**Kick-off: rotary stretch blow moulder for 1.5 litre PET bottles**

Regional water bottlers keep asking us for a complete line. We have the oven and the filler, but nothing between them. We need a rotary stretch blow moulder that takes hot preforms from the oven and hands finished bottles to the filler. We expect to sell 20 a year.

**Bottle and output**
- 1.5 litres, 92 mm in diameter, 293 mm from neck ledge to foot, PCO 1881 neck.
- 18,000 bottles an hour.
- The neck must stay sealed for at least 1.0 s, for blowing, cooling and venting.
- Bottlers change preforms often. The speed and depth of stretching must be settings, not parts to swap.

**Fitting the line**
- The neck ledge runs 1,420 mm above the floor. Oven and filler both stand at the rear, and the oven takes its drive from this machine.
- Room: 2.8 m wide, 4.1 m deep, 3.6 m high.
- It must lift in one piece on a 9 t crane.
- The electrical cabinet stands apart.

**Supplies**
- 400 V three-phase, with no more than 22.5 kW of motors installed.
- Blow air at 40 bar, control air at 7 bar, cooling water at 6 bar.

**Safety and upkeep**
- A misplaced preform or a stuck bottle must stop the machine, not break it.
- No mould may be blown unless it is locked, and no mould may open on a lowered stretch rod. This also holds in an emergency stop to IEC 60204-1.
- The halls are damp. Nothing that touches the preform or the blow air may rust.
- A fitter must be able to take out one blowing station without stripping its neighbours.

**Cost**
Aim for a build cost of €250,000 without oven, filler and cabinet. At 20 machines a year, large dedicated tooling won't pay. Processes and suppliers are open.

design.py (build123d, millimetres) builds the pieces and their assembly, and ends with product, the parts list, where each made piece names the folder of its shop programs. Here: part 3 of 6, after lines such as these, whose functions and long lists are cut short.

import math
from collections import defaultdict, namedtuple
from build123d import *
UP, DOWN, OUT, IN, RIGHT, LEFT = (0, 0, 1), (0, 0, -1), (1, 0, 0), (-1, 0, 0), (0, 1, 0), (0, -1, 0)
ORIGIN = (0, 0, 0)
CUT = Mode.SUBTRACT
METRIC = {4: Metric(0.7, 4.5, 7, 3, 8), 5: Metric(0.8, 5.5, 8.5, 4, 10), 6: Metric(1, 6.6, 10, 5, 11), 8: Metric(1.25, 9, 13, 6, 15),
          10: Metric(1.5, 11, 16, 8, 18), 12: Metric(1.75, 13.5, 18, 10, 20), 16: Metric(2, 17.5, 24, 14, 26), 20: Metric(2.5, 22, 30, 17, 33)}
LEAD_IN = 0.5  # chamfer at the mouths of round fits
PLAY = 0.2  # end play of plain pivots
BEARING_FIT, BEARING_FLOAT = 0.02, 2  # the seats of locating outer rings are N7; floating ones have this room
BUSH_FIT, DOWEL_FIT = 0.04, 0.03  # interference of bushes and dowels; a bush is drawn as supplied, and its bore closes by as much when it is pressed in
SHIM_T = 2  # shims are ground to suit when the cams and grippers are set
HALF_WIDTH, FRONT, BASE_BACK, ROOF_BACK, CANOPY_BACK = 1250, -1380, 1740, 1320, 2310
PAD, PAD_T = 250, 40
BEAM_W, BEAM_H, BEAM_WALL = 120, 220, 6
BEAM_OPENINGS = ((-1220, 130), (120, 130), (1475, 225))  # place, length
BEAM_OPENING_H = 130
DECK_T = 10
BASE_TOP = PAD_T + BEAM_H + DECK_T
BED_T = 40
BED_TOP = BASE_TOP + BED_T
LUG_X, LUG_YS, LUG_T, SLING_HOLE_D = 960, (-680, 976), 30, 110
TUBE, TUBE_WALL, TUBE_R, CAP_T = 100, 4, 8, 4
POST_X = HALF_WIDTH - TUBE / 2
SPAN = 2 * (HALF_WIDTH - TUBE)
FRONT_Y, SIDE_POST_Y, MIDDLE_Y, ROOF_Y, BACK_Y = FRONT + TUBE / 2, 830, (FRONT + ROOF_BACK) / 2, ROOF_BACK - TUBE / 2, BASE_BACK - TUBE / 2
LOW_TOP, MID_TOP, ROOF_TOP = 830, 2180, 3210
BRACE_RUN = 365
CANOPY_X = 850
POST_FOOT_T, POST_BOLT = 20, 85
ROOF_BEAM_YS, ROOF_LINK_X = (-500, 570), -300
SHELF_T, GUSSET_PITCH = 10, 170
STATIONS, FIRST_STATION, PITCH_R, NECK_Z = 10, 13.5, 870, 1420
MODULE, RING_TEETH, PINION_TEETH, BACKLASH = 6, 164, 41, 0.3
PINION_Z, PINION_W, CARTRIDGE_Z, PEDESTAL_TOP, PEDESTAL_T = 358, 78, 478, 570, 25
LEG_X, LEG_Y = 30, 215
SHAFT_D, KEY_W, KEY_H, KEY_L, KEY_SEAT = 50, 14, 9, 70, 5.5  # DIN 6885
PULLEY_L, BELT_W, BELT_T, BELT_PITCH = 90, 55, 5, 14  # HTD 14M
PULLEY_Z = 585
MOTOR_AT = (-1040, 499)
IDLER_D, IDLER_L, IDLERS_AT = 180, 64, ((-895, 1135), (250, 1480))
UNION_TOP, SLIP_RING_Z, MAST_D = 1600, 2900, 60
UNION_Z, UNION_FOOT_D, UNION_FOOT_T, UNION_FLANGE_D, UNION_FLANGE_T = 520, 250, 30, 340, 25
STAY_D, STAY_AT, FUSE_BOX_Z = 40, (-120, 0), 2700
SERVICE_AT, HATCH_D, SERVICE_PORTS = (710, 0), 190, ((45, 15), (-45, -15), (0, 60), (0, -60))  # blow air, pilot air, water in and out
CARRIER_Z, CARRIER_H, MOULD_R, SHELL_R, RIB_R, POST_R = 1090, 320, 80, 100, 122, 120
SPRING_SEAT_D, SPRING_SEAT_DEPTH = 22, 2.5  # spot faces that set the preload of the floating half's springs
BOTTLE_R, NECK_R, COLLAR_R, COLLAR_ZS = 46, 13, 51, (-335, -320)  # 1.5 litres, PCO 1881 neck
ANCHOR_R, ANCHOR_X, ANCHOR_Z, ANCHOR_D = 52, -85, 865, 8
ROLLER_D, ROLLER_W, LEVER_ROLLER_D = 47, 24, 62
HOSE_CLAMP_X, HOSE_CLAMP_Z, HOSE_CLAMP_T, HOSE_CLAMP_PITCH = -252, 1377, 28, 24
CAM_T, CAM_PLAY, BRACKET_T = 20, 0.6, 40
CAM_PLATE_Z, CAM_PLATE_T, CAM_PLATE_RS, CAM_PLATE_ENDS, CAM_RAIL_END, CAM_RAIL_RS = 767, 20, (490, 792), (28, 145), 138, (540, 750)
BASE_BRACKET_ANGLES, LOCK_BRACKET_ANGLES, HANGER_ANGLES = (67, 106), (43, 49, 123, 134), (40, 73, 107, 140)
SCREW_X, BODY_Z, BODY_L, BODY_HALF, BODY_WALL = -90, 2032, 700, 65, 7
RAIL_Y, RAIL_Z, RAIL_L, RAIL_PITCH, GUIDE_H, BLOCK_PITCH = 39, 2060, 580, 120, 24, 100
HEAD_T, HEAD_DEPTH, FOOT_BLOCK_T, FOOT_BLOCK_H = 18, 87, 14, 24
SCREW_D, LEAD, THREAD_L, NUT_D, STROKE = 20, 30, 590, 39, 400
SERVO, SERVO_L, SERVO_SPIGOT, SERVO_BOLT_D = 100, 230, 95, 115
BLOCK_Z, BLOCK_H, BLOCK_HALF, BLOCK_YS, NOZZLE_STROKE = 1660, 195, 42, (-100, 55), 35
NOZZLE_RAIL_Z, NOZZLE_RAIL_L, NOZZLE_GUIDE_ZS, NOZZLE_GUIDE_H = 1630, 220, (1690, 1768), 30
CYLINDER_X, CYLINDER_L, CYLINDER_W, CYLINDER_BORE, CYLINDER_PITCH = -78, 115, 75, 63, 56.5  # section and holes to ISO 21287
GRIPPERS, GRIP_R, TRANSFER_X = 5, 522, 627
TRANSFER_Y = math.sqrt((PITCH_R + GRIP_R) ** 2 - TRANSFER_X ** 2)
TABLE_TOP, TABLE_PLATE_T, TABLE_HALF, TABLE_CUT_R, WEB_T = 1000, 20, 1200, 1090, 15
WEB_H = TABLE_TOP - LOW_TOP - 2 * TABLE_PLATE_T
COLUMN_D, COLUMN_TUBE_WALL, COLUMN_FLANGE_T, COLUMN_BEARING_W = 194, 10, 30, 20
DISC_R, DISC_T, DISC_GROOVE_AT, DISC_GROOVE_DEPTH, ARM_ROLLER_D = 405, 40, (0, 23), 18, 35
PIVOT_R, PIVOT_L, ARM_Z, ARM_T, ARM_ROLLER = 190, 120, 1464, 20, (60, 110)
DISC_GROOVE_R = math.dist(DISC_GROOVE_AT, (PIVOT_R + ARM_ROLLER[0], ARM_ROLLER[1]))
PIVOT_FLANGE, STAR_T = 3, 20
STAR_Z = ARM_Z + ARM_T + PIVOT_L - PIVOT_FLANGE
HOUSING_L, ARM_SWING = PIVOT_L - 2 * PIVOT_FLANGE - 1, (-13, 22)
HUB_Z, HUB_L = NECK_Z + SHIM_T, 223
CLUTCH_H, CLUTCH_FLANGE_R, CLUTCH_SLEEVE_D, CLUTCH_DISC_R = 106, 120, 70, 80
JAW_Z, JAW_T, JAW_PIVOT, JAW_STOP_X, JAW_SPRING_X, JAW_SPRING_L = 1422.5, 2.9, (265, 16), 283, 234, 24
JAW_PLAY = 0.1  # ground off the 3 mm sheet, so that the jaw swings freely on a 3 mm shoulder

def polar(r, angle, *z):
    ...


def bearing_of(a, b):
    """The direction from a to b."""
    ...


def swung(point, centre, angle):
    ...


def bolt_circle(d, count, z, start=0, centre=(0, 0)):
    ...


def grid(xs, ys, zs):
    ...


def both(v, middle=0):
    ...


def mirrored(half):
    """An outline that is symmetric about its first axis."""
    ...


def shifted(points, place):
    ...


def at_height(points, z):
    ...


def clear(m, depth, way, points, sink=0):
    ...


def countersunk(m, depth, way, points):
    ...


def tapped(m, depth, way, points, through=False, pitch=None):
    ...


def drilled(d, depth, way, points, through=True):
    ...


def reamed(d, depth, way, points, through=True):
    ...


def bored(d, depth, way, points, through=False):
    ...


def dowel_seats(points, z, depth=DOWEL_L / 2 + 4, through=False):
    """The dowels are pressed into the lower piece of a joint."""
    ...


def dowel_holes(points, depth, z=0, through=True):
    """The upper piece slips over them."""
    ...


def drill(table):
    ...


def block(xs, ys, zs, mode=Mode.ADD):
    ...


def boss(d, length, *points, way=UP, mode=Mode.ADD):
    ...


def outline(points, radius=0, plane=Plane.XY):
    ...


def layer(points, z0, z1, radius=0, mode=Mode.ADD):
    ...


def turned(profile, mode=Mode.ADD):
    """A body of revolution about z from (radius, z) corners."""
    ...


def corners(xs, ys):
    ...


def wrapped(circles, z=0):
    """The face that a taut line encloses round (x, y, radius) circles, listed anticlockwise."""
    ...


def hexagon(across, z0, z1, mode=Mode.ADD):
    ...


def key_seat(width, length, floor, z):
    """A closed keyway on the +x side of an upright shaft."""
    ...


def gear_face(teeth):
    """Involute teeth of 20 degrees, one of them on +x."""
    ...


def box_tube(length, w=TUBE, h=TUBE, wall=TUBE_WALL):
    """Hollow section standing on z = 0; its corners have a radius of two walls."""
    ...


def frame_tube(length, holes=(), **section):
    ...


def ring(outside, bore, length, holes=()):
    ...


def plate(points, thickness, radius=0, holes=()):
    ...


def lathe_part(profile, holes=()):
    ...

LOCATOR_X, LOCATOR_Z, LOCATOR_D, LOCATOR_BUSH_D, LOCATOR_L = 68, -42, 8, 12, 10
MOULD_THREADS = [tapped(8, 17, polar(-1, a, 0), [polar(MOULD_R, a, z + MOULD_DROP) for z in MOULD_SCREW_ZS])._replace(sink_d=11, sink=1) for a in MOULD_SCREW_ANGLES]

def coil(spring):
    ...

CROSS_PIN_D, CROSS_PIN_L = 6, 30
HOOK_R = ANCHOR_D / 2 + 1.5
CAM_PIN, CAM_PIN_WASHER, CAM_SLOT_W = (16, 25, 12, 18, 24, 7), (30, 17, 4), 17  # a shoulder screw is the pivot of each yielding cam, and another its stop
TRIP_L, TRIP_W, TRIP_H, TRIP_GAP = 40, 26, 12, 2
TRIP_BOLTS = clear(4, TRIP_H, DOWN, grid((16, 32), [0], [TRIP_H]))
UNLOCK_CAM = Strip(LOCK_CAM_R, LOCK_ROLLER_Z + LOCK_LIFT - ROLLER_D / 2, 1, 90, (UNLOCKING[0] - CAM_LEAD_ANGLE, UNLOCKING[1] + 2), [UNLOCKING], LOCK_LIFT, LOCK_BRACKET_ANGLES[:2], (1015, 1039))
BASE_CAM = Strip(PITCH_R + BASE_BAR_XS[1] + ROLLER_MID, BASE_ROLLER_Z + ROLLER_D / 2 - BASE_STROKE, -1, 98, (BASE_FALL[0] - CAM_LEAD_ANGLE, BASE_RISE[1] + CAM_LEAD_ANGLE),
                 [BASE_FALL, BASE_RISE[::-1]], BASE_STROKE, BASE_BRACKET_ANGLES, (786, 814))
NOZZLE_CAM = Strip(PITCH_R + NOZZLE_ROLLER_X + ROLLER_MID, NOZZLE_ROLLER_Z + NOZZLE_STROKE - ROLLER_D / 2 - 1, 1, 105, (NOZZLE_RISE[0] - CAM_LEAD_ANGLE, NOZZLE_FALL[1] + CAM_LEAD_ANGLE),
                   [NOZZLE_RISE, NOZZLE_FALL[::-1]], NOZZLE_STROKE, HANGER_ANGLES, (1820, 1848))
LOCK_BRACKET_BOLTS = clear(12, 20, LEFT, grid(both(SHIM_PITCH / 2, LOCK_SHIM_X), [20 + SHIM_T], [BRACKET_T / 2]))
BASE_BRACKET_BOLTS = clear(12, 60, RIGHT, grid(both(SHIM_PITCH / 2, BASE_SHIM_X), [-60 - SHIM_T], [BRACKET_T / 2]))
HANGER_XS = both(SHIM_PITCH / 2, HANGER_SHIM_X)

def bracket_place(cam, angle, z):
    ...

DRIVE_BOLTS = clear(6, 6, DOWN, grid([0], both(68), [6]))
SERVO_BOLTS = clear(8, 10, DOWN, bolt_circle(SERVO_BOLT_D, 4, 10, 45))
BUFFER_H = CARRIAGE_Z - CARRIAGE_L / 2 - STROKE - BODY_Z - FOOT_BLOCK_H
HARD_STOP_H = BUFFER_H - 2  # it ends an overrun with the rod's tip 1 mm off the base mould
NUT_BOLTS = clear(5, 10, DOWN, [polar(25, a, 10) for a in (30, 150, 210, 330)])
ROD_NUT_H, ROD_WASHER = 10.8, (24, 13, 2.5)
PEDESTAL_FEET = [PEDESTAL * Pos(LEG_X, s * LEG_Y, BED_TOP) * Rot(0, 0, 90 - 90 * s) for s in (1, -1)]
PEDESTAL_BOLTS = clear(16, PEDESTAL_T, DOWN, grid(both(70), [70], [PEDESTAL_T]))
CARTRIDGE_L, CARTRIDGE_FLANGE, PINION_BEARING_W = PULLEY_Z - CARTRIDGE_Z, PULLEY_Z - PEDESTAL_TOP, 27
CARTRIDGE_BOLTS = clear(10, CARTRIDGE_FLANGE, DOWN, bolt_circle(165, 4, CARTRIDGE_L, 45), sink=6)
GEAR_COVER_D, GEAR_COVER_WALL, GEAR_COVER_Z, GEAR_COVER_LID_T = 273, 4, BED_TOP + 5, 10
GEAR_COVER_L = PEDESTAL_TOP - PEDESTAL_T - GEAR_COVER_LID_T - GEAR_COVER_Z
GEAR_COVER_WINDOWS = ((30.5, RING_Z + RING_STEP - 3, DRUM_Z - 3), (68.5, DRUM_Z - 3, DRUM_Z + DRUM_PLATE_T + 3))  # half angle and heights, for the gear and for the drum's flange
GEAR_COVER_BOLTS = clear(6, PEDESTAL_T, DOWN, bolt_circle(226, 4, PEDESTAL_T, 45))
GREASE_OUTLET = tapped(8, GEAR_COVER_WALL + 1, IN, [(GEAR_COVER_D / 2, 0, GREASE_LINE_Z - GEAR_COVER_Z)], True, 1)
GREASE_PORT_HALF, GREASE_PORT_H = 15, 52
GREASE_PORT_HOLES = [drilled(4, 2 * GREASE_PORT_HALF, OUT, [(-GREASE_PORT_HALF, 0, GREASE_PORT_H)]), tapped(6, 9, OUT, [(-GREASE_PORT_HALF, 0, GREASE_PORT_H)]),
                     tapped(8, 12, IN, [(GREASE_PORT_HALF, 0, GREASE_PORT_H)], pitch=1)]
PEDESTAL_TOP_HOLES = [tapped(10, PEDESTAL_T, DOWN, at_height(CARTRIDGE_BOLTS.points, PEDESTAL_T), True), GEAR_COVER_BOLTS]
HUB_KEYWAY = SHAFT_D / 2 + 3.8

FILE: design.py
def make_pedestal_top():
    with BuildPart() as top:
        layer(mirrored([(-100, 90), (LEG_X - 85, 170), (LEG_X - 85, LEG_Y + 45), (LEG_X + 85, LEG_Y + 45)]), 0, PEDESTAL_T, 8)
        boss(142, PEDESTAL_T, mode=CUT)  # room to set the backlash
        drill(PEDESTAL_TOP_HOLES)
    return top.part


def make_gear_cover():
    """It keeps hands out of the pinion's mesh; the gear and the drum's flange pass through its window."""
    with BuildPart() as cover:
        add(ring(GEAR_COVER_D, GEAR_COVER_D - 2 * GEAR_COVER_WALL, GEAR_COVER_L, [GREASE_OUTLET]))
        for half, z0, z1 in GEAR_COVER_WINDOWS:
            layer([(0, 0), *[polar(500, a) for a in both(half, 180)]], z0 - GEAR_COVER_Z, z1 - GEAR_COVER_Z, mode=CUT)
    return cover.part


def make_gear_cover_lid():
    """Its bore clears the tips of the cartridge's screws."""
    return ring(GEAR_COVER_D, 180, GEAR_COVER_LID_T, [tapped(6, GEAR_COVER_LID_T, DOWN, at_height(GEAR_COVER_BOLTS.points, GEAR_COVER_LID_T), True)])


def make_grease_port():
    """On the base's left edge: a nipple outside, and the line to the pinion inside."""
    return plate(corners(both(GREASE_PORT_HALF), both(GREASE_PORT_HALF)), 70, holes=GREASE_PORT_HOLES)


def make_bearing_cartridge():
    """The upper bearing locates the shaft; the lower one slides in an H7 seat, clear of its shoulder."""
    neck, seat, free, room = CARTRIDGE_L - CARTRIDGE_FLANGE, (110 - BEARING_FIT) / 2, (110 + BEARING_FIT) / 2, PINION_BEARING_W + BEARING_FLOAT
    return lathe_part([(56, 0), (69, 0), (70, 1), (70, neck), (96, neck), (96, CARTRIDGE_L - 1), (95, CARTRIDGE_L), (56, CARTRIDGE_L), (seat, CARTRIDGE_L - 1),
                       (seat, CARTRIDGE_L - PINION_BEARING_W), (49, CARTRIDGE_L - PINION_BEARING_W), (49, room), (free, room), (free, 1)], [CARTRIDGE_BOLTS])


PINION_TIP_R = MODULE * (PINION_TEETH / 2 + 1)
PINION_BORE = [(SHAFT_D / 2 + 1, PINION_W), (SHAFT_D / 2, PINION_W - 1), (SHAFT_D / 2, 1), (SHAFT_D / 2 + 1, 0)]


def make_pinion():
    with BuildPart() as pinion:
        extrude(gear_face(PINION_TEETH), PINION_W, dir=UP)
        turned([*PINION_BORE, (0, 0), (0, PINION_W)], CUT)
        block((0, HUB_KEYWAY), both(KEY_W / 2), (0, PINION_W), CUT)
    return pinion.part


# Drive shafts end 1 mm inside their hubs, so that the end washers clamp the stack
PINION_SHAFT_Z, TRANSFER_SHAFT_Z = PINION_Z + 1, PULLEY_Z - PULLEY_L + 1
PINION_SHAFT_L, TRANSFER_SHAFT_L = PULLEY_Z + PULLEY_L - 1 - PINION_SHAFT_Z, HUB_Z + HUB_L - 1 - TRANSFER_SHAFT_Z
PINION_KEY_ZS = (PINION_Z + PINION_W / 2 + 2, PULLEY_Z + PULLEY_L / 2)
TRANSFER_KEY_ZS = (*[PULLEY_Z + PULLEY_L * (k + 0.5) for k in (-1, 0, 1)], HUB_Z + CLUTCH_H / 2)
SHAFT_RELIEF, SEAT_SPARE = 0.05, 2  # the k6 bar is ground back between its bearing seats, so that bearings and hubs slide to their places
PINION_SEATS = [(z - PINION_SHAFT_Z, PINION_BEARING_W) for z in (CARTRIDGE_Z, PULLEY_Z - PINION_BEARING_W)]
TRANSFER_SEATS = [(z - TRANSFER_SHAFT_Z, COLUMN_BEARING_W) for z in (TABLE_TOP, NECK_Z - COLUMN_BEARING_W)]


def relieved_lengths(length, seats):
    ends = [0, *[end for z, width in seats for end in (z - SEAT_SPARE, z + width + SEAT_SPARE)], length]
    return list(zip(ends[::2], ends[1::2]))


def shaft_ends(length):
    return [tapped(16, 38, UP, [ORIGIN]), tapped(16, 38, DOWN, [(0, 0, length)])]


def drive_shaft(length, seats, key_zs):
    with BuildPart() as shaft:
        boss(SHAFT_D, length)
        chamfer(shaft.edges().filter_by(GeomType.CIRCLE), LEAD_IN)
        for ends in relieved_lengths(length, seats):
            turned(corners(((SHAFT_D - SHAFT_RELIEF) / 2, SHAFT_D), ends), CUT)
        for z in key_zs:
            key_seat(KEY_W, KEY_L, SHAFT_D / 2 - KEY_SEAT, z)
        drill(shaft_ends(length))
    return shaft.part


def make_pinion_shaft():
    return drive_shaft(PINION_SHAFT_L, PINION_SEATS, [z - PINION_SHAFT_Z for z in PINION_KEY_ZS])


def make_transfer_shaft():
    return drive_shaft(TRANSFER_SHAFT_L, TRANSFER_SEATS, [z - TRANSFER_SHAFT_Z for z in TRANSFER_KEY_ZS])


WASHER_T, SPACER_D, SPACER_WALL = 10, 60.3, 5


def make_end_washer():
    return lathe_part([(8.75, 0), (34, 0), (34, WASHER_T - 1), (33, WASHER_T), (8.75, WASHER_T)])


def make_pulley_cap():
    return lathe_part([(8.75, 0), (72, 0), (72, 30), (62, 50), (50, 56), (50, 70), (36, 88), (22, 94), (20, 110), (13, 110), (13, WASHER_T), (8.75, WASHER_T)])


def make_hub_cap():
    return lathe_part([(8.75, 0), (58, 0), (58, 22), (52, 28), (13, 28), (13, WASHER_T), (8.75, WASHER_T)])


def spacer(length):
    return ring(SPACER_D, SPACER_D - 2 * SPACER_WALL, length)


def make_pinion_collar():
    return spacer(CARTRIDGE_Z - PINION_Z - PINION_W)


def make_pinion_spacer():
    return spacer(CARTRIDGE_L - 2 * PINION_BEARING_W)


def make_column_spacer():
    return spacer(NECK_Z - TABLE_TOP - 2 * COLUMN_BEARING_W)


def make_shaft_spacer():
    return spacer(TABLE_TOP - PULLEY_Z - 2 * PULLEY_L)


def make_pulley_spacer():
    return spacer(PULLEY_L)


IDLER_ZS = [PULLEY_Z + PULLEY_L * k + (PULLEY_L - IDLER_L) / 2 for k in (1, 0)]


def make_short_idler_post():
    return ring(50, 18, LOW_TOP - IDLER_ZS[0] - IDLER_L)


def make_long_idler_post():
    return ring(50, 18, LOW_TOP - IDLER_ZS[1] - IDLER_L)


MAST_SOCKET, MAST_WALL = 60, 4


def make_union_stay():
    """The union hangs from the wheel; this post only keeps its stator from turning"""
    return ring(STAY_D, 0, UNION_Z + 2 * UNION_FOOT_T - BED_TOP)


def make_mast():
    return ring(MAST_D, MAST_D - 2 * MAST_WALL, SLIP_RING_Z - UNION_TOP + 2 * MAST_SOCKET)


# ---------------------------------------------------------------- Transfer table and wheels
TRANSFER_AT = [(-TRANSFER_X, TRANSFER_Y), (TRANSFER_X, TRANSFER_Y)]  # preforms in, bottles out
COLUMN_BOLTS = clear(16, COLUMN_FLANGE_T, DOWN, bolt_circle(275, 4, COLUMN_FLANGE_T, 45))
DISC_BOLTS = countersunk(12, DISC_T, DOWN, bolt_circle(140, 4, DISC_T, 45))
COLUMN_DOWELS = dowel_holes(bolt_circle(275, 2, 0), COLUMN_FLANGE_T)
CLUTCH_TRIP, TRIP_LEAD_X = Pos(-CLUTCH_DISC_R - TRIP_GAP, 0, DISC_T) * Rot(0, 0, 180), TRIP_L + 17
DISC_HOLES = [DISC_BOLTS, tapped(4, 12, DOWN, at_height(shifted(TRIP_BOLTS.points, CLUTCH_TRIP), DISC_T)), drilled(14, DISC_T, DOWN, shifted([(TRIP_LEAD_X, 0, 0)], CLUTCH_TRIP))]
TABLE_SIDE_BOLTS, TABLE_BACK_BOLTS = grid(both(1180), (1150, 1520), [0]), grid(both(500), [1685], [0])
LEAD_HOLES = [*[polar(PITCH_R + GRIP_R + 230, bearing_of(ORIGIN, at)) for at in TRANSFER_AT], (-760, 950)]  # for the trip switches


def bracket_threads(bolts, cam, angles, z):
    return tapped(12, TABLE_PLATE_T, UP, [p for a in angles for p in at_height(shifted(bolts.points, bracket_place(cam, a, z)), 0)], True)


TABLE_BOTTOM_HOLES = [tapped(16, TABLE_PLATE_T, UP, TABLE_SIDE_BOLTS + TABLE_BACK_BOLTS + at_height(IDLERS_AT, 0), True),
                      bracket_threads(BASE_BRACKET_BOLTS, BASE_CAM, BASE_BRACKET_ANGLES, LOW_TOP)]
TABLE_TOP_HOLES = [tapped(16, TABLE_PLATE_T, UP, [p for at in TRANSFER_AT for p in at_height(shifted(COLUMN_BOLTS.points, Pos(*at)), 0)], True),
                   bracket_threads(LOCK_BRACKET_BOLTS, UNLOCK_CAM, LOCK_BRACKET_ANGLES, TABLE_TOP),
                   dowel_seats([p for at in TRANSFER_AT for p in shifted(COLUMN_DOWELS.points, Pos(*at))], TABLE_PLATE_T, TABLE_PLATE_T, True),
                   tapped(16, TABLE_PLATE_T, UP, grid(both(1175), range(1070, 1651, 290), [0]), True)]


def table_plate(holes):
    with BuildPart() as part:
        layer([(x, y) for y, x in mirrored([(780, 950), (900, 1070), (900, TABLE_HALF), (1710, TABLE_HALF)])], 0, TABLE_PLATE_T, 10)
        boss(2 * TABLE_CUT_R, TABLE_PLATE_T, mode=CUT)
        boss(110, TABLE_PLATE_T, *at_height(TRANSFER_AT, 0), mode=CUT)
        boss(SLING_HOLE_D, TABLE_PLATE_T, *grid(both(LUG_X), LUG_YS[1:], [0]), mode=CUT)  # for the rear slings
        boss(25, TABLE_PLATE_T, *at_height(LEAD_HOLES, 0), mode=CUT)
        drill(holes)
    return part.part


def make_table_bottom():
    return table_plate(TABLE_BOTTOM_HOLES)


def make_table_top():
    return table_plate(TABLE_TOP_HOLES)


WEB_HALF, WEB_YS, SIDE_WEB_YS = 1130, (1110, 1640), (930, 1660)


def make_table_web():
    return plate(corners(both(WEB_HALF), both(WEB_T / 2)), WEB_H)


def make_table_side_web():
    return plate(corners(both(WEB_T / 2), (0, SIDE_WEB_YS[1] - SIDE_WEB_YS[0])), WEB_H)


COLUMN_FOOT_HOLES = [bored(90 + BEARING_FIT, COLUMN_BEARING_W + BEARING_FLOAT, UP, [ORIGIN]), COLUMN_BOLTS, COLUMN_DOWELS]  # the lower bearing floats
COLUMN_HEAD_HOLES = [bored(90 - BEARING_FIT, COLUMN_BEARING_W, DOWN, [(0, 0, COLUMN_FLANGE_T)]), tapped(12, COLUMN_FLANGE_T, DOWN, at_height(DISC_BOLTS.points, COLUMN_FLANGE_T), True)]


def make_column_foot():
    return ring(330, 80, COLUMN_FLANGE_T, COLUMN_FOOT_HOLES)


def make_column_tube():
    return ring(COLUMN_D, COLUMN_D - 2 * COLUMN_TUBE_WALL, NECK_Z - TABLE_TOP - 2 * COLUMN_FLANGE_T)


def make_column_head():
    return ring(220, 80, COLUMN_FLANGE_T, COLUMN_HEAD_HOLES)


def make_transfer_cam():
    """Its eccentric groove slows each gripper to the moulds' speed where they meet, on +x."""
    with BuildPart() as disc:
        add(ring(2 * DISC_R, 82, DISC_T))
        with BuildSketch(Plane.XY.offset(DISC_T)):
            with Locations(DISC_GROOVE_AT):
                Circle(DISC_GROOVE_R + (ARM_ROLLER_D + CAM_PLAY) / 2)
                Circle(DISC_GROOVE_R - (ARM_ROLLER_D + CAM_PLAY) / 2, mode=CUT)
        extrude(amount=-DISC_GROOVE_DEPTH, mode=CUT)
        drill(DISC_HOLES)
    return disc.part


STAR_SEAT = STAR_Z - HUB_Z
STAR_BOLTS = drilled(17, STAR_T, DOWN, bolt_circle(160, GRIPPERS, STAR_T, 180 / GRIPPERS))  # room to time the grippers within one tooth of the belt
HUB_FLANGE_T = 14
CLUTCH_BOLTS = clear(8, HUB_FLANGE_T, DOWN, bolt_circle(218, 4, CLUTCH_H + HUB_FLANGE_T))
HUB_HOLES = [tapped(10, 20, DOWN, at_height(STAR_BOLTS.points, STAR_SEAT)), CLUTCH_BOLTS]
HOUSING_HOLES = [tapped(8, 20, DOWN, bolt_circle(70, 3, HOUSING_L))]
PIVOTS = [Rot(0, 0, 360 * k / GRIPPERS) * Pos(PIVOT_R, 0, 0) for k in range(GRIPPERS)]
HOUSING_BOLTS = clear(8, STAR_T, DOWN, [p for pivot in PIVOTS for p in at_height(shifted(HOUSING_HOLES[0].points, pivot), STAR_T)])


def make_hub_shim():
    return ring(SPACER_D, SHAFT_D + 0.5, SHIM_T)


def make_transfer_hub():
    """Screwed to the safety clutch's flange, it runs free on the clutch's sleeve when a gripper jams."""
    r, low, high, top = CLUTCH_SLEEVE_D / 2, CLUTCH_H, CLUTCH_H + HUB_FLANGE_T, HUB_L - 1
    return lathe_part([(r, low + 1), (r + 1, low), (CLUTCH_FLANGE_R, low), (CLUTCH_FLANGE_R, high), (80, high), (80, STAR_SEAT - 30), (98, STAR_SEAT - 30), (98, STAR_SEAT),
                       (55, STAR_SEAT), (55, top - 1), (54, top), (r + 1, top), (r, top - 1)], HUB_HOLES)


def make_star_plate():
    step = 360 / GRIPPERS
    lobes = [swung(p, (0, 0), step * k) for k in range(GRIPPERS) for p in ((PIVOT_R + 55, -50), (PIVOT_R + 55, 50), polar(125, step / 2))]
    with BuildPart() as star:
        layer(lobes, 0, STAR_T, 30)
        boss(110.5, STAR_T, mode=CUT)
        boss(44, STAR_T, *bolt_circle(2 * PIVOT_R, GRIPPERS, 0), mode=CUT)
        drill([STAR_BOLTS, HOUSING_BOLTS])
    return star.part


def make_pivot_housing():
    return lathe_part([(15, LEAD_IN), (15.5, 0), (34, 0), (36, 2), (36, 25), (50, 35), (50, HOUSING_L - 1), (49, HOUSING_L), (15.5, HOUSING_L), (15, HOUSING_L - LEAD_IN)], HOUSING_HOLES)


JAW_HOLDER_H = ARM_Z - JAW_Z - JAW_T - JAW_PLAY
JAW_HOLDER_BOLTS = clear(6, ARM_T, DOWN, grid((256, 272), [0], [ARM_T]))
ARM_HOLES = [tapped(20, ARM_T, DOWN, [(0, 0, ARM_T)], True), reamed(16, ARM_T, UP, [(*ARM_ROLLER, 0)]), JAW_HOLDER_BOLTS]
JAW_HOLDER_HOLES = [tapped(6, 14, DOWN, [(x - JAW_PIVOT[0], y, JAW_HOLDER_H) for x, y, _ in JAW_HOLDER_BOLTS.points]), tapped(5, 12, UP, grid([0], both(JAW_PIVOT[1]), [0])),
                    reamed(6 - DOWEL_FIT, JAW_HOLDER_H, UP, [(JAW_STOP_X - JAW_PIVOT[0], 0, 0)])]


def make_gripper_arm():
    return plate([(-30, -30), (60, -30), (286, -16), (286, 16), (90, 28), (84, 132), (42, 132), (-30, 30)], ARM_T, 12, ARM_HOLES)


def make_jaw_holder():
    return plate(corners((-17, 26), both(25)), JAW_HOLDER_H, 5, JAW_HOLDER_HOLES)


JAW_HOLES = [reamed(6, JAW_T, DOWN, [(0, 0, JAW_T)])]


def make_gripper_jaw():
    """About its pivot; the gripper's middle line lies at y = -16. The tail's tab carries the spring."""
    middle, neck, tab = -JAW_PIVOT[1], GRIP_R - PIVOT_R - JAW_PIVOT[0], JAW_SPRING_X - JAW_PIVOT[0]
    seat = middle + JAW_SPRING_L / 2
    with BuildPart() as jaw:
        layer([(tab - 6, 7), (tab - 6, seat), (tab - 2.5, seat), (tab - 2.5, middle + 1.5), (tab + 2.5, middle + 1.5), (tab + 2.5, seat), (-14, seat), (-8, middle + 3),
               (neck - 5, middle + 3), (neck + 7, middle + 10), (neck + 16, middle + 16), (neck + 14, 5), (neck - 10, 9), (-8, 9)], 0, JAW_T)
        boss(2 * NECK_R, JAW_T, (neck, middle, 0), mode=CUT)  # PCO 1881 neck, between its ledge and its bead
        drill(JAW_HOLES)
    return jaw.part


JAW_SPRING = dict(wire=1, outer=10, active_coils=7, free_length=31, fitted_length=JAW_SPRING_L)


def make_jaw_spring():
    return coil(JAW_SPRING)


# ---------------------------------------------------------------- Base and frame
# Tubes stand along z. Laid along the product's y, their -y side is up; laid along its x, their -x side is up.
def rail_bolts(way, points):
    """The heads pass the near wall and bear on the far one."""
    return clear(16, TUBE, way, points, sink=TUBE - TUBE_WALL)


BULKHEAD_BOLTS = clear(8, 10, DOWN, bolt_circle(HATCH_D + 30, 4, 10, 45))
BEAM_L = BASE_BACK - FRONT - 2 * CAP_T
SIDE_RAIL_L = ROOF_BACK - FRONT - 2 * CAP_T
UPPER_POSTS = [(-POST_X, FRONT_Y, 0), (0, FRONT_Y, 180), (POST_X, FRONT_Y, 180), (-POST_X, ROOF_Y, 0), (0, ROOF_Y, 180), (POST_X, ROOF_Y, 180),
               (-POST_X, MIDDLE_Y, -90), (POST_X, MIDDLE_Y, -90)]  # x, y, the way that the foot points
MID_RAIL_BOLTS = rail_bolts(IN, grid([TUBE / 2], [0], [SPAN / 2 + x + polar(POST_BOLT, a)[0] for x, _, a in UPPER_POSTS[:3]]))
MID_SIDE_RAIL_BOLTS = rail_bolts(LEFT, [(0, TUBE / 2, SIDE_RAIL_L / 2 - POST_BOLT)])
BACK_RAIL_BOLTS = rail_bolts(IN, [(TUBE / 2, y - BACK_Y, x + SPAN / 2) for x, y, _ in TABLE_BACK_BOLTS])
LOW_RAIL_Y = SIDE_POST_Y + TUBE / 2
LOW_RAIL_BOLTS = {s: rail_bolts(LEFT, [(x - s * POST_X, TUBE / 2, y - LOW_RAIL_Y) for x, y, _ in TABLE_SIDE_BOLTS if s * x > 0]) for s in (-1, 1)}
POST_FOOT_HOLES = [tapped(16, POST_FOOT_T, UP, [(POST_BOLT, 0, 0)], True)]
MOTOR_BOLTS = clear(16, 25, DOWN, grid(both(128), (-80, 150), [25]))
TERMINAL_BOX_AT = (700, 1540)
TERMINAL_BOLTS = clear(8, 6, DOWN, grid(both(165), [0], [6]))
EARTH_STUD_AT = (-80, -160, 0)
DECK_HOLES = [tapped(8, DECK_T, DOWN, at_height(shifted([*TERMINAL_BOLTS.points, EARTH_STUD_AT], Pos(*TERMINAL_BOX_AT)), DECK_T), True)]
BED_HOLES = [tapped(16, BED_T, DOWN, at_height([p for foot in PEDESTAL_FEET for p in shifted(PEDESTAL_BOLTS.points, foot)] + shifted(MOTOR_BOLTS.points, Pos(*MOTOR_AT)), BED_T), True),
             tapped(8, 18, DOWN, at_height(shifted(BULKHEAD_BOLTS.points, Pos(*SERVICE_AT)), BED_T))]
HANGER_BOLTS = clear(12, DECK_T, DOWN, [polar(NOZZLE_CAM.r + CAM_T / 2 + x, a, DECK_T) for a in HANGER_ANGLES for x in HANGER_XS])
UPPER_DECK_HOLES = [HANGER_BOLTS._replace(points=[p for p in HANGER_BOLTS.points if p[0] > 0])]
CAM_POST_L = CAM_PLATE_Z - BED_TOP
CAM_POST_HOLES = [tapped(12, 22, DOWN, [(0, 0, CAM_POST_L)])]
STOP_Z, STOP_BOX, STOP_BOX_H = 1400, 68, 53
STOP_BOLTS = clear(4, 4, DOWN, grid([0], both(42), [4]))
BUTTON_POST_HOLES = [tapped(4, TUBE_WALL, RIGHT, [(0, -TUBE / 2, y + STOP_Z - BASE_TOP) for _, y, _ in STOP_BOLTS.points], True)]
TORQUE_PIN_X = -55
CABLE_HOLE_D = 50
ROOF_RAIL_HOLES, MID_RAIL_HOLE = [drilled(CABLE_HOLE_D, TUBE_WALL, OUT, [(-TUBE / 2, 0, y - FRONT - CAP_T) for y in ys]) for ys in ((-860, 420), [-190])]
UPPER_POST_L = ROOF_TOP - TUBE - MID_TOP - POST_FOOT_T
UPPER_POST_HOLE = drilled(CABLE_HOLE_D, TUBE_WALL, OUT, [(-TUBE / 2, 0, UPPER_POST_L - 80)])
END_PLATE_T = 20
END_PLATE_BOLTS = clear(12, END_PLATE_T, DOWN, grid([75], both(28), [END_PLATE_T]))
END_PAD_HOLES = [tapped(12, END_PLATE_T, DOWN, END_PLATE_BOLTS.points, True)]


def make_foot_pad():
    return plate(corners(both(PAD / 2), both(PAD / 2)), PAD_T, 6)


def beam_openings():
    """Across the beam, and along it from the front."""
    with BuildSketch(mode=Mode.PRIVATE) as openings:
        for y, length in BEAM_OPENINGS:
            with Locations((0, y - FRONT - CAP_T)):
                if length > BEAM_OPENING_H:
                    SlotOverall(length, BEAM_OPENING_H, rotation=90)
                else:
                    Circle(length / 2)
    return openings.sketch


def make_side_beam():
    """A folded channel that its back plate closes: hollow section of this length is too long for the mill"""
    with BuildPart() as beam:
        layer(corners((-BEAM_W, BEAM_W / 2), both(BEAM_H / 2)), 0, BEAM_L, 2 * BEAM_WALL)
        layer(corners((-BEAM_W - 20, BEAM_W / 2 - BEAM_WALL), both(BEAM_H / 2 - BEAM_WALL)), 0, BEAM_L, BEAM_WALL, CUT)
        block((-BEAM_W, BEAM_WALL - BEAM_W / 2), both(BEAM_H), (0, BEAM_L), CUT)
        extrude(Plane.YZ * beam_openings(), BEAM_W, both=True, mode=CUT)
    return beam.part


def make_side_beam_back():
    with BuildPart() as back:
        block((-BEAM_W / 2, BEAM_WALL - BEAM_W / 2), both(BEAM_H / 2), (0, BEAM_L))
        extrude(Plane.YZ * beam_openings(), BEAM_W, both=True, mode=CUT)
    return back.part


def make_beam_cap():
    return plate(corners(both(BEAM_W / 2), both(BEAM_H / 2)), CAP_T, 2)


def make_deck_pad():
    return plate(corners(both(100), both(100)), 30, 6)


def make_bed_pad():
    return plate(corners(both(55), both(55)), 50, 6)


def make_cross_beam():
    return frame_tube(2 * (HALF_WIDTH - BEAM_W), w=BEAM_H, h=BEAM_W, wall=BEAM_WALL)


def make_base_deck():
    """The right half of the base's top; turned over, it is the left."""
    with BuildPart() as deck:
        layer([(0, FRONT), (HALF_WIDTH, FRONT), (HALF_WIDTH, BASE_BACK), (0, BASE_BACK), (0, 340), (800, 340), (800, -240), (0, -240)], 0, DECK_T, 5)
        for xs, ys in (((60, 780), (-1220, -860)), ((60, 520), (-610, -370)), ((60, 520), (470, 800))):
            layer(corners(xs, ys), 0, DECK_T, 30, CUT)
        boss(110, DECK_T, (1020, -1160, 0), mode=CUT)
        drill(DECK_HOLES)
    return deck.part


def make_bed_plate():
    with BuildPart() as bed:
        layer([(-590, -800), (590, -800), (1050, -340), (1050, 400), (590, 860), (-590, 860), (-730, 720), (-1210, 720), (-1210, 340), (-1050, 180), (-1050, -340)], 0, BED_T, 10)
        boss(HATCH_D, BED_T, ORIGIN, (*SERVICE_AT, 0), mode=CUT)  # the supply hoses are drawn in and out through these
        boss(180, BED_T, (-70, -600, 0), mode=CUT)
        drill(BED_HOLES)
    return bed.part


def make_lifting_lug():
    with BuildPart() as lug:
        with BuildSketch():
            with BuildLine():
                Polyline((-55, 185), (-130, 90), (-130, 0), (130, 0), (130, 90), (55, 185))
                ThreePointArc((55, 185), (0, 210), (-55, 185))
            make_face()
            with Locations((0, 140)):
                Circle(30, mode=CUT)
        extrude(amount=LUG_T)
    return lug.part


def make_cam_post():
    return ring(70, 0, CAM_POST_L, CAM_POST_HOLES)


def make_main_post():
    return frame_tube(MID_TOP - TUBE - BASE_TOP)


def make_button_post():
    return frame_tube(MID_TOP - TUBE - BASE_TOP, BUTTON_POST_HOLES)


def make_short_post():
    return frame_tube(LOW_TOP - TUBE - BASE_TOP)


def make_upper_post():
    return frame_tube(UPPER_POST_L)


def make_cable_post():
    return frame_tube(UPPER_POST_L, [UPPER_POST_HOLE])


def make_bolted_rail():
    return frame_tube(SPAN - 4 * END_PLATE_T)


def end_plate(holes):
    return plate(corners((-TUBE / 2, 90), both(TUBE / 2)), END_PLATE_T, 4, holes)


def make_rail_end_plate():
    return end_plate([END_PLATE_BOLTS])


def make_rail_end_pad():
    return end_plate(END_PAD_HOLES)


def make_cross_rail():
    return frame_tube(SPAN)


def make_back_rail():
    return frame_tube(SPAN, [BACK_RAIL_BOLTS])


def make_mid_rail():
    return frame_tube(SPAN, [MID_RAIL_BOLTS])


def make_left_low_rail():
    return frame_tube(BASE_BACK - CAP_T - LOW_RAIL_Y, [LOW_RAIL_BOLTS[-1]])


def make_right_low_rail():
    return frame_tube(BASE_BACK - CAP_T - LOW_RAIL_Y, [LOW_RAIL_BOLTS[1]])


def make_mid_side_rail():
    return frame_tube(SIDE_RAIL_L, [MID_SIDE_RAIL_BOLTS])


def make_right_mid_rail():
    return frame_tube(SIDE_RAIL_L, [MID_SIDE_RAIL_BOLTS, MID_RAIL_HOLE])


def make_roof_side_rail():
    return frame_tube(SIDE_RAIL_L, [ROOF_RAIL_HOLES])


def make_roof_link():
    return frame_tube(ROOF_BEAM_YS[1] - ROOF_BEAM_YS[0] - TUBE)


def make_canopy_beam():
    return frame_tube(CANOPY_BACK - TUBE - ROOF_BACK)


def make_canopy_rail():
    return frame_tube(2 * CANOPY_X + TUBE - 2 * CAP_T)


BRACE_L = BRACE_RUN * math.sqrt(2)


def make_brace():
    with BuildPart() as brace:
        box_tube(BRACE_L + 2 * TUBE)
        extrude(outline([(-TUBE, 2 * TUBE), (TUBE, 0), (TUBE, BRACE_L + 2 * TUBE), (-TUBE, BRACE_L)], plane=Plane.XZ), TUBE, both=True, mode=Mode.INTERSECT)  # mitres
    return brace.part


def make_tube_cap():
    return plate(corners(both(TUBE / 2), both(TUBE / 2)), CAP_T, TUBE_R)


def make_post_foot():
    return plate(corners((-TUBE / 2, POST_BOLT + 28), both(TUBE / 2)), POST_FOOT_T, 6, POST_FOOT_HOLES)


def make_upper_deck():
    with BuildPart() as deck:
        block((0, SPAN / 2), (520, ROOF_BACK - TUBE), (0, DECK_T))
        boss(2 * TABLE_CUT_R, DECK_T, mode=CUT)
        boss(SLING_HOLE_D, DECK_T, (LUG_X, LUG_YS[1], 0), mode=CUT)
        boss(20, DECK_T, (720, 1020, 0), mode=CUT)
        drill(UPPER_DECK_HOLES)
    return deck.part

def make_roof_shelf():
    """Above each lifting lug: the sling passes through its eye."""
    with BuildPart() as shelf:
        layer(corners((-240, 80), both(115)), 0, SHELF_T, 10)
        boss(70, SHELF_T, (LUG_X - SPAN / 2, 0, 0), mode=CUT)
    return shelf.part


def make_roof_gusset():
    return plate([(0, 0), (0, 92), (-15, 92), (-225, 10), (-225, 0)], SHELF_T)


def make_torque_arm():
    """The slip ring's pin is free to move up and along its slot."""
    with BuildPart() as arm:
        layer(corners((ROOF_LINK_X - 40, -25), both(30)), 0, SHELF_T, 8)
        extrude(wrapped([(x, 0, CAM_SLOT_W / 2) for x in both(6, TORQUE_PIN_X)]), SHELF_T, dir=UP, mode=CUT)
    return arm.part


# ---------------------------------------------------------------- Bought parts
def make_screw(m, length):
    """ISO 4762."""
    with BuildPart() as screw:
        boss(METRIC[m].head, m)
        boss(m, length, way=DOWN)
        hexagon(METRIC[m].socket, m / 2, m, CUT)
    return screw.part


def make_countersunk_screw(m, length):
    """ISO 10642."""
    with BuildPart() as screw:
        turned([(0, 0), (1.12 * m, 0), (m / 2, -0.62 * m), (m / 2, -length), (0, -length)])
        hexagon(0.6 * m, -0.4 * m, 0, CUT)
    return screw.part


SET_SCREW_L = 10
CAM_WASHER, STAR_WASHER = (35, 13, 5), (28, 10.5, 4)  # DIN 6340


def make_set_screw(m, length):
    """ISO 4026."""
    with BuildPart() as screw:
        boss(m, length, way=DOWN)
        hexagon(m / 2, -4, 0, CUT)
    return screw.part


def make_rod_nut(height):
    """M12, ISO 4032, or ISO 7040 with its collar."""
    with BuildPart() as nut:
        hexagon(18, 0, ROD_NUT_H)
        boss(16.5, height)
        boss(12, height, mode=CUT)
    return nut.part


def make_dowel(d, length):
    """ISO 2338."""
    return lathe_part([(0, 0), (d / 2 - 1, 0), (d / 2, 1), (d / 2, length - 1), (d / 2 - 1, length), (0, length)])


def make_cross_pin():
    """ISO 8752, as fitted."""
    r, half = CROSS_PIN_D / 2, CROSS_PIN_L / 2
    with BuildPart() as pin:
        turned(mirrored([(r - 1.2, half), (r - 0.6, half), (r, half - 1.3)]))
        block(both(0.35), (0, r), both(half), CUT)
    return pin.part


def make_locating_pin():
    r = LOCATOR_D / 2
    return lathe_part([(0, -LOCATOR_L), (r - LEAD_IN, -LOCATOR_L), (r, 1 - LOCATOR_L), (r, 2.5), (r - 1.5, 8), (0, 8)])


FITTING_OUT, FITTING_L = 34, 70


def make_air_fitting():
    """The thread points to -z, and the hose's tail along x."""
    with BuildPart() as fitting:
        boss(12, 12, way=DOWN)
        hexagon(17, 0, 8)
        boss(16, FITTING_OUT + 8)
        boss(14, FITTING_L, (0, 0, FITTING_OUT), way=OUT)
        boss(7, FITTING_OUT + 15, (0, 0, -12), mode=CUT)
        boss(6, FITTING_L, (0, 0, FITTING_OUT), way=OUT, mode=CUT)
    return fitting.part


HOSE_CLAMP_BOLT = clear(6, HOSE_CLAMP_T, RIGHT, [(0, -HOSE_CLAMP_T, 0)], sink=6)


def make_hose_clamp():
    with BuildPart() as clamp:
        layer(corners(both(23), (-HOSE_CLAMP_T, 0)), -25, 25, 3)
        drill([HOSE_CLAMP_BOLT, drilled(10, 50, UP, grid(both(HOSE_CLAMP_PITCH / 2), [-HOSE_CLAMP_T / 2], [-25]))])
    return clamp.part


# Shoulder screws: shoulder and its length, thread and its length, head and its height
LINK_PIN, ARM_PIVOT, JAW_PIN = (16, 20, 12, 18, 24, 11), (25, PIVOT_L, 20, 20, 36, 16), (6, JAW_T + JAW_PLAY, 5, 9.5, 10, 4.5)
MOULD_PIN = (10, 50, 8, 13, 16, 7)
MOULD_DISC, MOULD_DISCS = (20, 10.2, 1), 9  # outside, bore and thickness; each is 1.55 high when free
MOULD_SPRING_L = MOULD_PIN[1] - POST_R + SPRING_SEAT_DEPTH + MOULD_R - MOULD_THREADS[0].sink


def make_shoulder_screw(d, length, m, thread, head, height):
    with BuildPart() as screw:
        boss(d - 0.04, length)
        boss(m, thread, way=DOWN)
        boss(head, height, (0, 0, length))
        hexagon(d / 2, length + height / 2, length + height, CUT)
    return screw.part


def make_mould_spring():
    """Disc springs in series keep the floating half seated on its seal until the cushion fills, so that the lock pins go in free. The stack is drawn as one"""
    (outside, bore, thickness), pitch, land = MOULD_DISC, MOULD_SPRING_L / MOULD_DISCS, 0.4
    rim, eye, rise = outside / 2, bore / 2, pitch - thickness
    outer, inner = [[p for k in range(first, MOULD_DISCS + 1, 2) for p in ((mouth, k * pitch - rise), (root, k * pitch), (mouth, k * pitch + rise))]
                    for first, mouth, root in ((1, rim, eye + land), (0, eye, rim - land))]
    return lathe_part([(rim, 0), *outer[:-1], (eye, MOULD_SPRING_L), *inner[:0:-1]])


# Track rollers: diameter, width, stud and its length, length of its thread. The outer ring is drawn as one with its stud
TRACK_ROLLER, LEVER_ROLLER, ARM_TRACK_ROLLER = (ROLLER_D, ROLLER_W, 20, 40.5, 21), (LEVER_ROLLER_D, 29, 24, 49.5, 25), (ARM_ROLLER_D, 18, 16, 32.5, 17)
ROLLERS = {"Track roller": TRACK_ROLLER, "Lever roller": LEVER_ROLLER, "Arm roller": ARM_TRACK_ROLLER}


def make_roller(d, width, m, stud, thread):
    r = m / 2 - 0.01  # h7
    with BuildPart() as roller:
        turned([(0, -stud), (m / 2, -stud), (m / 2, thread - stud), (r, thread - stud), (r, 0), (0.9 * m, 0), (0.9 * m, 1), (d / 2 - 1, 1), (d / 2, 2), (d / 2, width),
                (d / 2 - 1, width + 1), (0, width + 1)])
        hexagon(m / 2, width - 5, width + 1, CUT)
    return roller.part


def make_thin_nut(m):
    """ISO 8675."""
    with BuildPart() as nut:
        hexagon(1.5 * m, 0, m / 2)
        boss(m, m / 2, mode=CUT)
    return nut.part


def make_bush(bore, outside, length):
    return ring(outside + BUSH_FIT, bore + BUSH_FIT, length)


def make_flanged_bush(bore, outside, length, flange, thickness, mouth=LEAD_IN):
    """The flange lies below z = 0."""
    inner, r = (bore + BUSH_FIT) / 2, (outside + BUSH_FIT) / 2
    return lathe_part([(inner, mouth - thickness), (inner + mouth, -thickness), (flange / 2, -thickness), (flange / 2, 0), (r, 0), (r, length), (inner, length)])


def make_bearing_ring(bore, outside, width, inner):
    r, rib, gap = bore / 2 + 0.16 * (outside - bore), 0.1 * (outside - bore), 0 if inner else 0.02
    race = [(r + gap, 0), (r + gap, width / 3 - gap), (r + rib + gap, width / 3 - gap), (r + rib + gap, 2 * width / 3 + gap), (r + gap, 2 * width / 3 + gap), (r + gap, width)]
    seat = (bore if inner else outside) / 2
    return lathe_part([(seat, 0), *race, (seat, width)])


def make_key(width, height, length):
    with BuildPart() as key:
        with BuildSketch(Plane.YZ):
            SlotOverall(length - PLAY, width - 0.03, rotation=90)  # h9
        extrude(amount=height)
    return key.part


PLUNGER_STROKE = 2.5  # what is left when the ball lies in a groove of the lock bar
BALL_PLUNGER_D = 16  # thread, M
BALL_PLUNGER_L = 33  # body length, without the nose
BALL_PLUNGER_NOSE = 10  # ball diameter
BALL_PLUNGER_S = 3.5  # stroke; the nose stands out as far
BALL_PLUNGER_SLOT = 0  # screwdriver slot's width; 0 with a hexagon socket
BALL_PLUNGER_HEX = 8  # hexagon socket across flats; 0 with a slot
BALL_PLUNGER_DEEP = 6.4  # depth of the slot or socket


def make_ball_plunger_body():
    r = BALL_PLUNGER_NOSE / 2
    lip = 0.12 * r
    mouth = math.sqrt(r * r - max(0, r - BALL_PLUNGER_S - lip) ** 2) + 0.02
    with BuildPart() as body:
        with Locations((0, 0, -BALL_PLUNGER_L / 2)):
            Cylinder(BALL_PLUNGER_D / 2, BALL_PLUNGER_L)
        chamfer(body.edges().filter_by(GeomType.CIRCLE), 0.08 * BALL_PLUNGER_D)
        with Locations((0, 0, -lip / 2)):
            Cylinder(mouth, lip, mode=Mode.SUBTRACT)  # rolled in, keeps the ball
        with Locations((0, 0, -lip - 0.3 * BALL_PLUNGER_L)):
            Cylinder(r + 0.05, 0.6 * BALL_PLUNGER_L, mode=Mode.SUBTRACT)  # room for the spring
        if BALL_PLUNGER_SLOT:
            with Locations((0, 0, BALL_PLUNGER_DEEP / 2 - BALL_PLUNGER_L)):
                Box(2 * BALL_PLUNGER_D, BALL_PLUNGER_SLOT, BALL_PLUNGER_DEEP, mode=Mode.SUBTRACT)
        else:
            with BuildSketch(Plane.XY.offset(-BALL_PLUNGER_L)):
                RegularPolygon(BALL_PLUNGER_HEX / 2, 6, major_radius=False)
            extrude(amount=BALL_PLUNGER_DEEP, mode=Mode.SUBTRACT)
    return body.part


def make_ball_plunger_ball():
    with BuildPart() as ball:
        with Locations((0, 0, BALL_PLUNGER_S - BALL_PLUNGER_NOSE / 2)):
            Sphere(BALL_PLUNGER_NOSE / 2)
    return ball.part


GAS_ROD_D, GAS_STROKE, GAS_SPRING_L = 11, 28, 110


def make_gas_spring():
    """The rod's tip lies on z = 0."""
    r = GAS_ROD_D / 2 + 0.05
    with BuildPart() as body:
        turned([(r, GAS_STROKE), (12, GAS_STROKE), (12, GAS_SPRING_L), (0, GAS_SPRING_L), (0, 56 + GAS_STROKE), (r + 2, 56 + GAS_STROKE), (r + 2, 50), (r, 50)])
        hexagon(10, GAS_SPRING_L - 8, GAS_SPRING_L, CUT)
    return body.part


def make_gas_spring_rod():
    r = GAS_ROD_D / 2
    return lathe_part([(0, 0), (r - 2, 0), (r, 1), (r, 50), (r + 2, 50), (r + 2, 56), (0, 56)])


def make_trip_switch():
    """It looks along -x."""
    return plate(corners((0, TRIP_L), both(TRIP_W / 2)), TRIP_H, 2, [TRIP_BOLTS])


CLUTCH_THREADS = [tapped(8, HUB_FLANGE_T, DOWN, at_height(CLUTCH_BOLTS.points, CLUTCH_H), True)]


def make_safety_clutch():
    """Keyed hub, switching disc and output flange are drawn as one"""
    r, sleeve, under = SHAFT_D / 2, CLUTCH_SLEEVE_D / 2 - 0.03, CLUTCH_H - HUB_FLANGE_T
    with BuildPart() as clutch:
        turned([(r, 1), (r + 1, 0), (32, 0), (36, 6), (36, 42), (CLUTCH_DISC_R, 42), (CLUTCH_DISC_R, 46), (75, 46), (75, under), (CLUTCH_FLANGE_R, under), (CLUTCH_FLANGE_R, CLUTCH_H),
                (sleeve, CLUTCH_H), (sleeve, HUB_L - 1), (sleeve - 1, HUB_L), (r, HUB_L)])
        block((0, HUB_KEYWAY), both(KEY_W / 2), (0, HUB_L), CUT)
        drill(CLUTCH_THREADS)
    return clutch.part


def make_spring_anchor():
    r = ANCHOR_D / 2
    with BuildPart() as anchor:
        turned([(0, -12), (r, -12), (r, 37), (HOOK_R, 37), (HOOK_R, 40), (0, 40)])
        hexagon(13, 0, 3.5)
    return anchor.part


def make_rail(width, height, length, bolts):
    """A profile rail along z, with its underside on x = 0."""
    half = [(0, width / 2), (0.4 * height, width / 2), (0.55 * height, width / 2 - 2), (0.7 * height, width / 2), (height, width / 2)]
    return plate(mirrored(half), length, holes=bolts)


GUIDE_BLOCK_HOLES = [tapped(4, 6, IN, grid([GUIDE_H], both(13), [0]))]
NOZZLE_GUIDE_HOLES = [tapped(5, 8, IN, grid([NOZZLE_GUIDE_H], both(16), both(18)))]


def make_guide_block(rail, rail_height, height, width, length, holes):
    with BuildPart() as part:
        block((4.5, height), both(width / 2), both(length / 2 - 8))
        block((4.5, height - 1), both(width / 2 - 0.5), both(length / 2))  # end caps
        with Locations((0, 0, -length / 2)):
            add(make_rail(rail + 0.06, rail_height + 0.03, length, ()), mode=CUT)
        drill(holes)
    return part.part


def make_ball_screw():
    """The shoulder for the fixed bearing lies on z = 0."""
    r = SCREW_D / 2
    return lathe_part([(0, -THREAD_L - 10), (7, -THREAD_L - 10), (7.5, -THREAD_L - 9.5), (7.5, -THREAD_L), (r, -THREAD_L), (r, 0), (7.5, 0), (7.5, 30), (6, 30), (6, 54.5), (5.5, 55), (0, 55)])


def make_ball_nut():
    with BuildPart() as nut:
        boss(62, 10)
        block(both(31), both(23), (0, 10), Mode.INTERSECT)
        boss(NUT_D - 0.02, 37, way=DOWN)
        drill([NUT_BOLTS, drilled(SCREW_D, 47, DOWN, [(0, 0, 10)])])
    return nut.part


def make_lock_nut():
    with BuildPart() as nut:
        turned([(7.5, 0), (10, 0), (12.5, 2), (12.5, 10), (7.5, 10)])
        with Locations((0, 0, 8)), PolarLocations(12.5, 4):
            Box(3, 4, 4, mode=CUT)
    return nut.part


def make_coupling():
    return lathe_part([(6, 0), (20, 0), (20, 22), (16, 22), (16, 25), (20, 25), (20, 31), (16, 31), (16, 34), (20, 34), (20, 56), (9.5, 56), (9.5, 28), (6, 28)])


def make_buffer():
    return lathe_part([(0, -10), (3, -10), (3, 0), (10, 0), (10, BUFFER_H - 4), (7, BUFFER_H), (0, BUFFER_H)])


def make_hard_stop():
    with BuildPart() as stop:
        turned([(0, -10), (3, -10), (3, 0), (5, 0), (5, HARD_STOP_H), (0, HARD_STOP_H)])
        hexagon(13, 0, 10)
    return stop.part


def make_grease_nipple():
    """Its funnel lies flush."""
    return lathe_part([(0.8, -7), (3, -7), (3, 0), (2.2, 0), (0.8, -1.5)])


def make_limit_switch():
    """Its head reaches over the flag."""
    with BuildPart() as switch:
        boss(8, BODY_WALL, way=RIGHT)
        layer([(-9, 0), (9, 0), (9, -5), (24, -5), (24, -18), (-9, -18)], -9, 9, 1.5)
    return switch.part


SERVO_PLUGS = grid([-SERVO / 2 - 28], both(18), [SERVO_L - 22])


def make_servo_stator():
    half = SERVO / 2
    section = [swung(p, (0, 0), 90 * k) for k in range(4) for p in ((half, -28), (half, 28), (half - 8, 30), (34, 30), (30, 34), (30, half - 8))]
    with BuildPart() as motor:
        layer(corners(both(half), both(half)), 0, 10, 6)
        layer(section, 10, SERVO_L - 42)
        boss(84, 2, (0, 0, SERVO_L - 42))
        layer(section, SERVO_L - 40, SERVO_L - 4)  # brake and encoder
        turned([(0, SERVO_L - 4), (34, SERVO_L - 4), (34, SERVO_L - 2), (27, SERVO_L - 2), (25, SERVO_L), (0, SERVO_L)])
        boss(7, 2, *bolt_circle(78, 4, SERVO_L - 4, 45))  # screws of the encoder's cover
        boss(SERVO_SPIGOT - 0.02, 3, way=DOWN)
        boss(24, 30, *SERVO_PLUGS, way=OUT)  # M17 sockets for power and encoder
        turned([(0, -3), (9.55, -3), (9.55, 19.95), (28.5, 19.95), (28.5, 170.05), (0, 170.05)], CUT)
        drill([SERVO_BOLTS])
    return motor.part


def make_servo_rotor():
    return lathe_part([(0, -40), (9, -40), (9.5, -39.5), (9.5, 20), (28, 20), (28, 170), (0, 170)])


DRIVE_H = 105


def make_servo_drive():
    with BuildPart() as drive:
        layer(corners(both(30), both(77)), 0, 6, 5)
        layer(corners(both(48), both(58)), 0, DRIVE_H - 12, 6)
        layer(corners(both(50), both(60)), DRIVE_H - 12, DRIVE_H, 8)
        drill([DRIVE_BOLTS])
    return drive.part


CYLINDER_ROD_TOP, CYLINDER_STUD = BODY_Z - FOOT_BLOCK_T - BLOCK_Z - BLOCK_H, 16
CYLINDER_SWITCHES = [(x, -CYLINDER_W / 2 - 2, z) for x, z in zip(both(16), both(NOZZLE_STROKE / 2, 70))]  # nozzle up and nozzle down
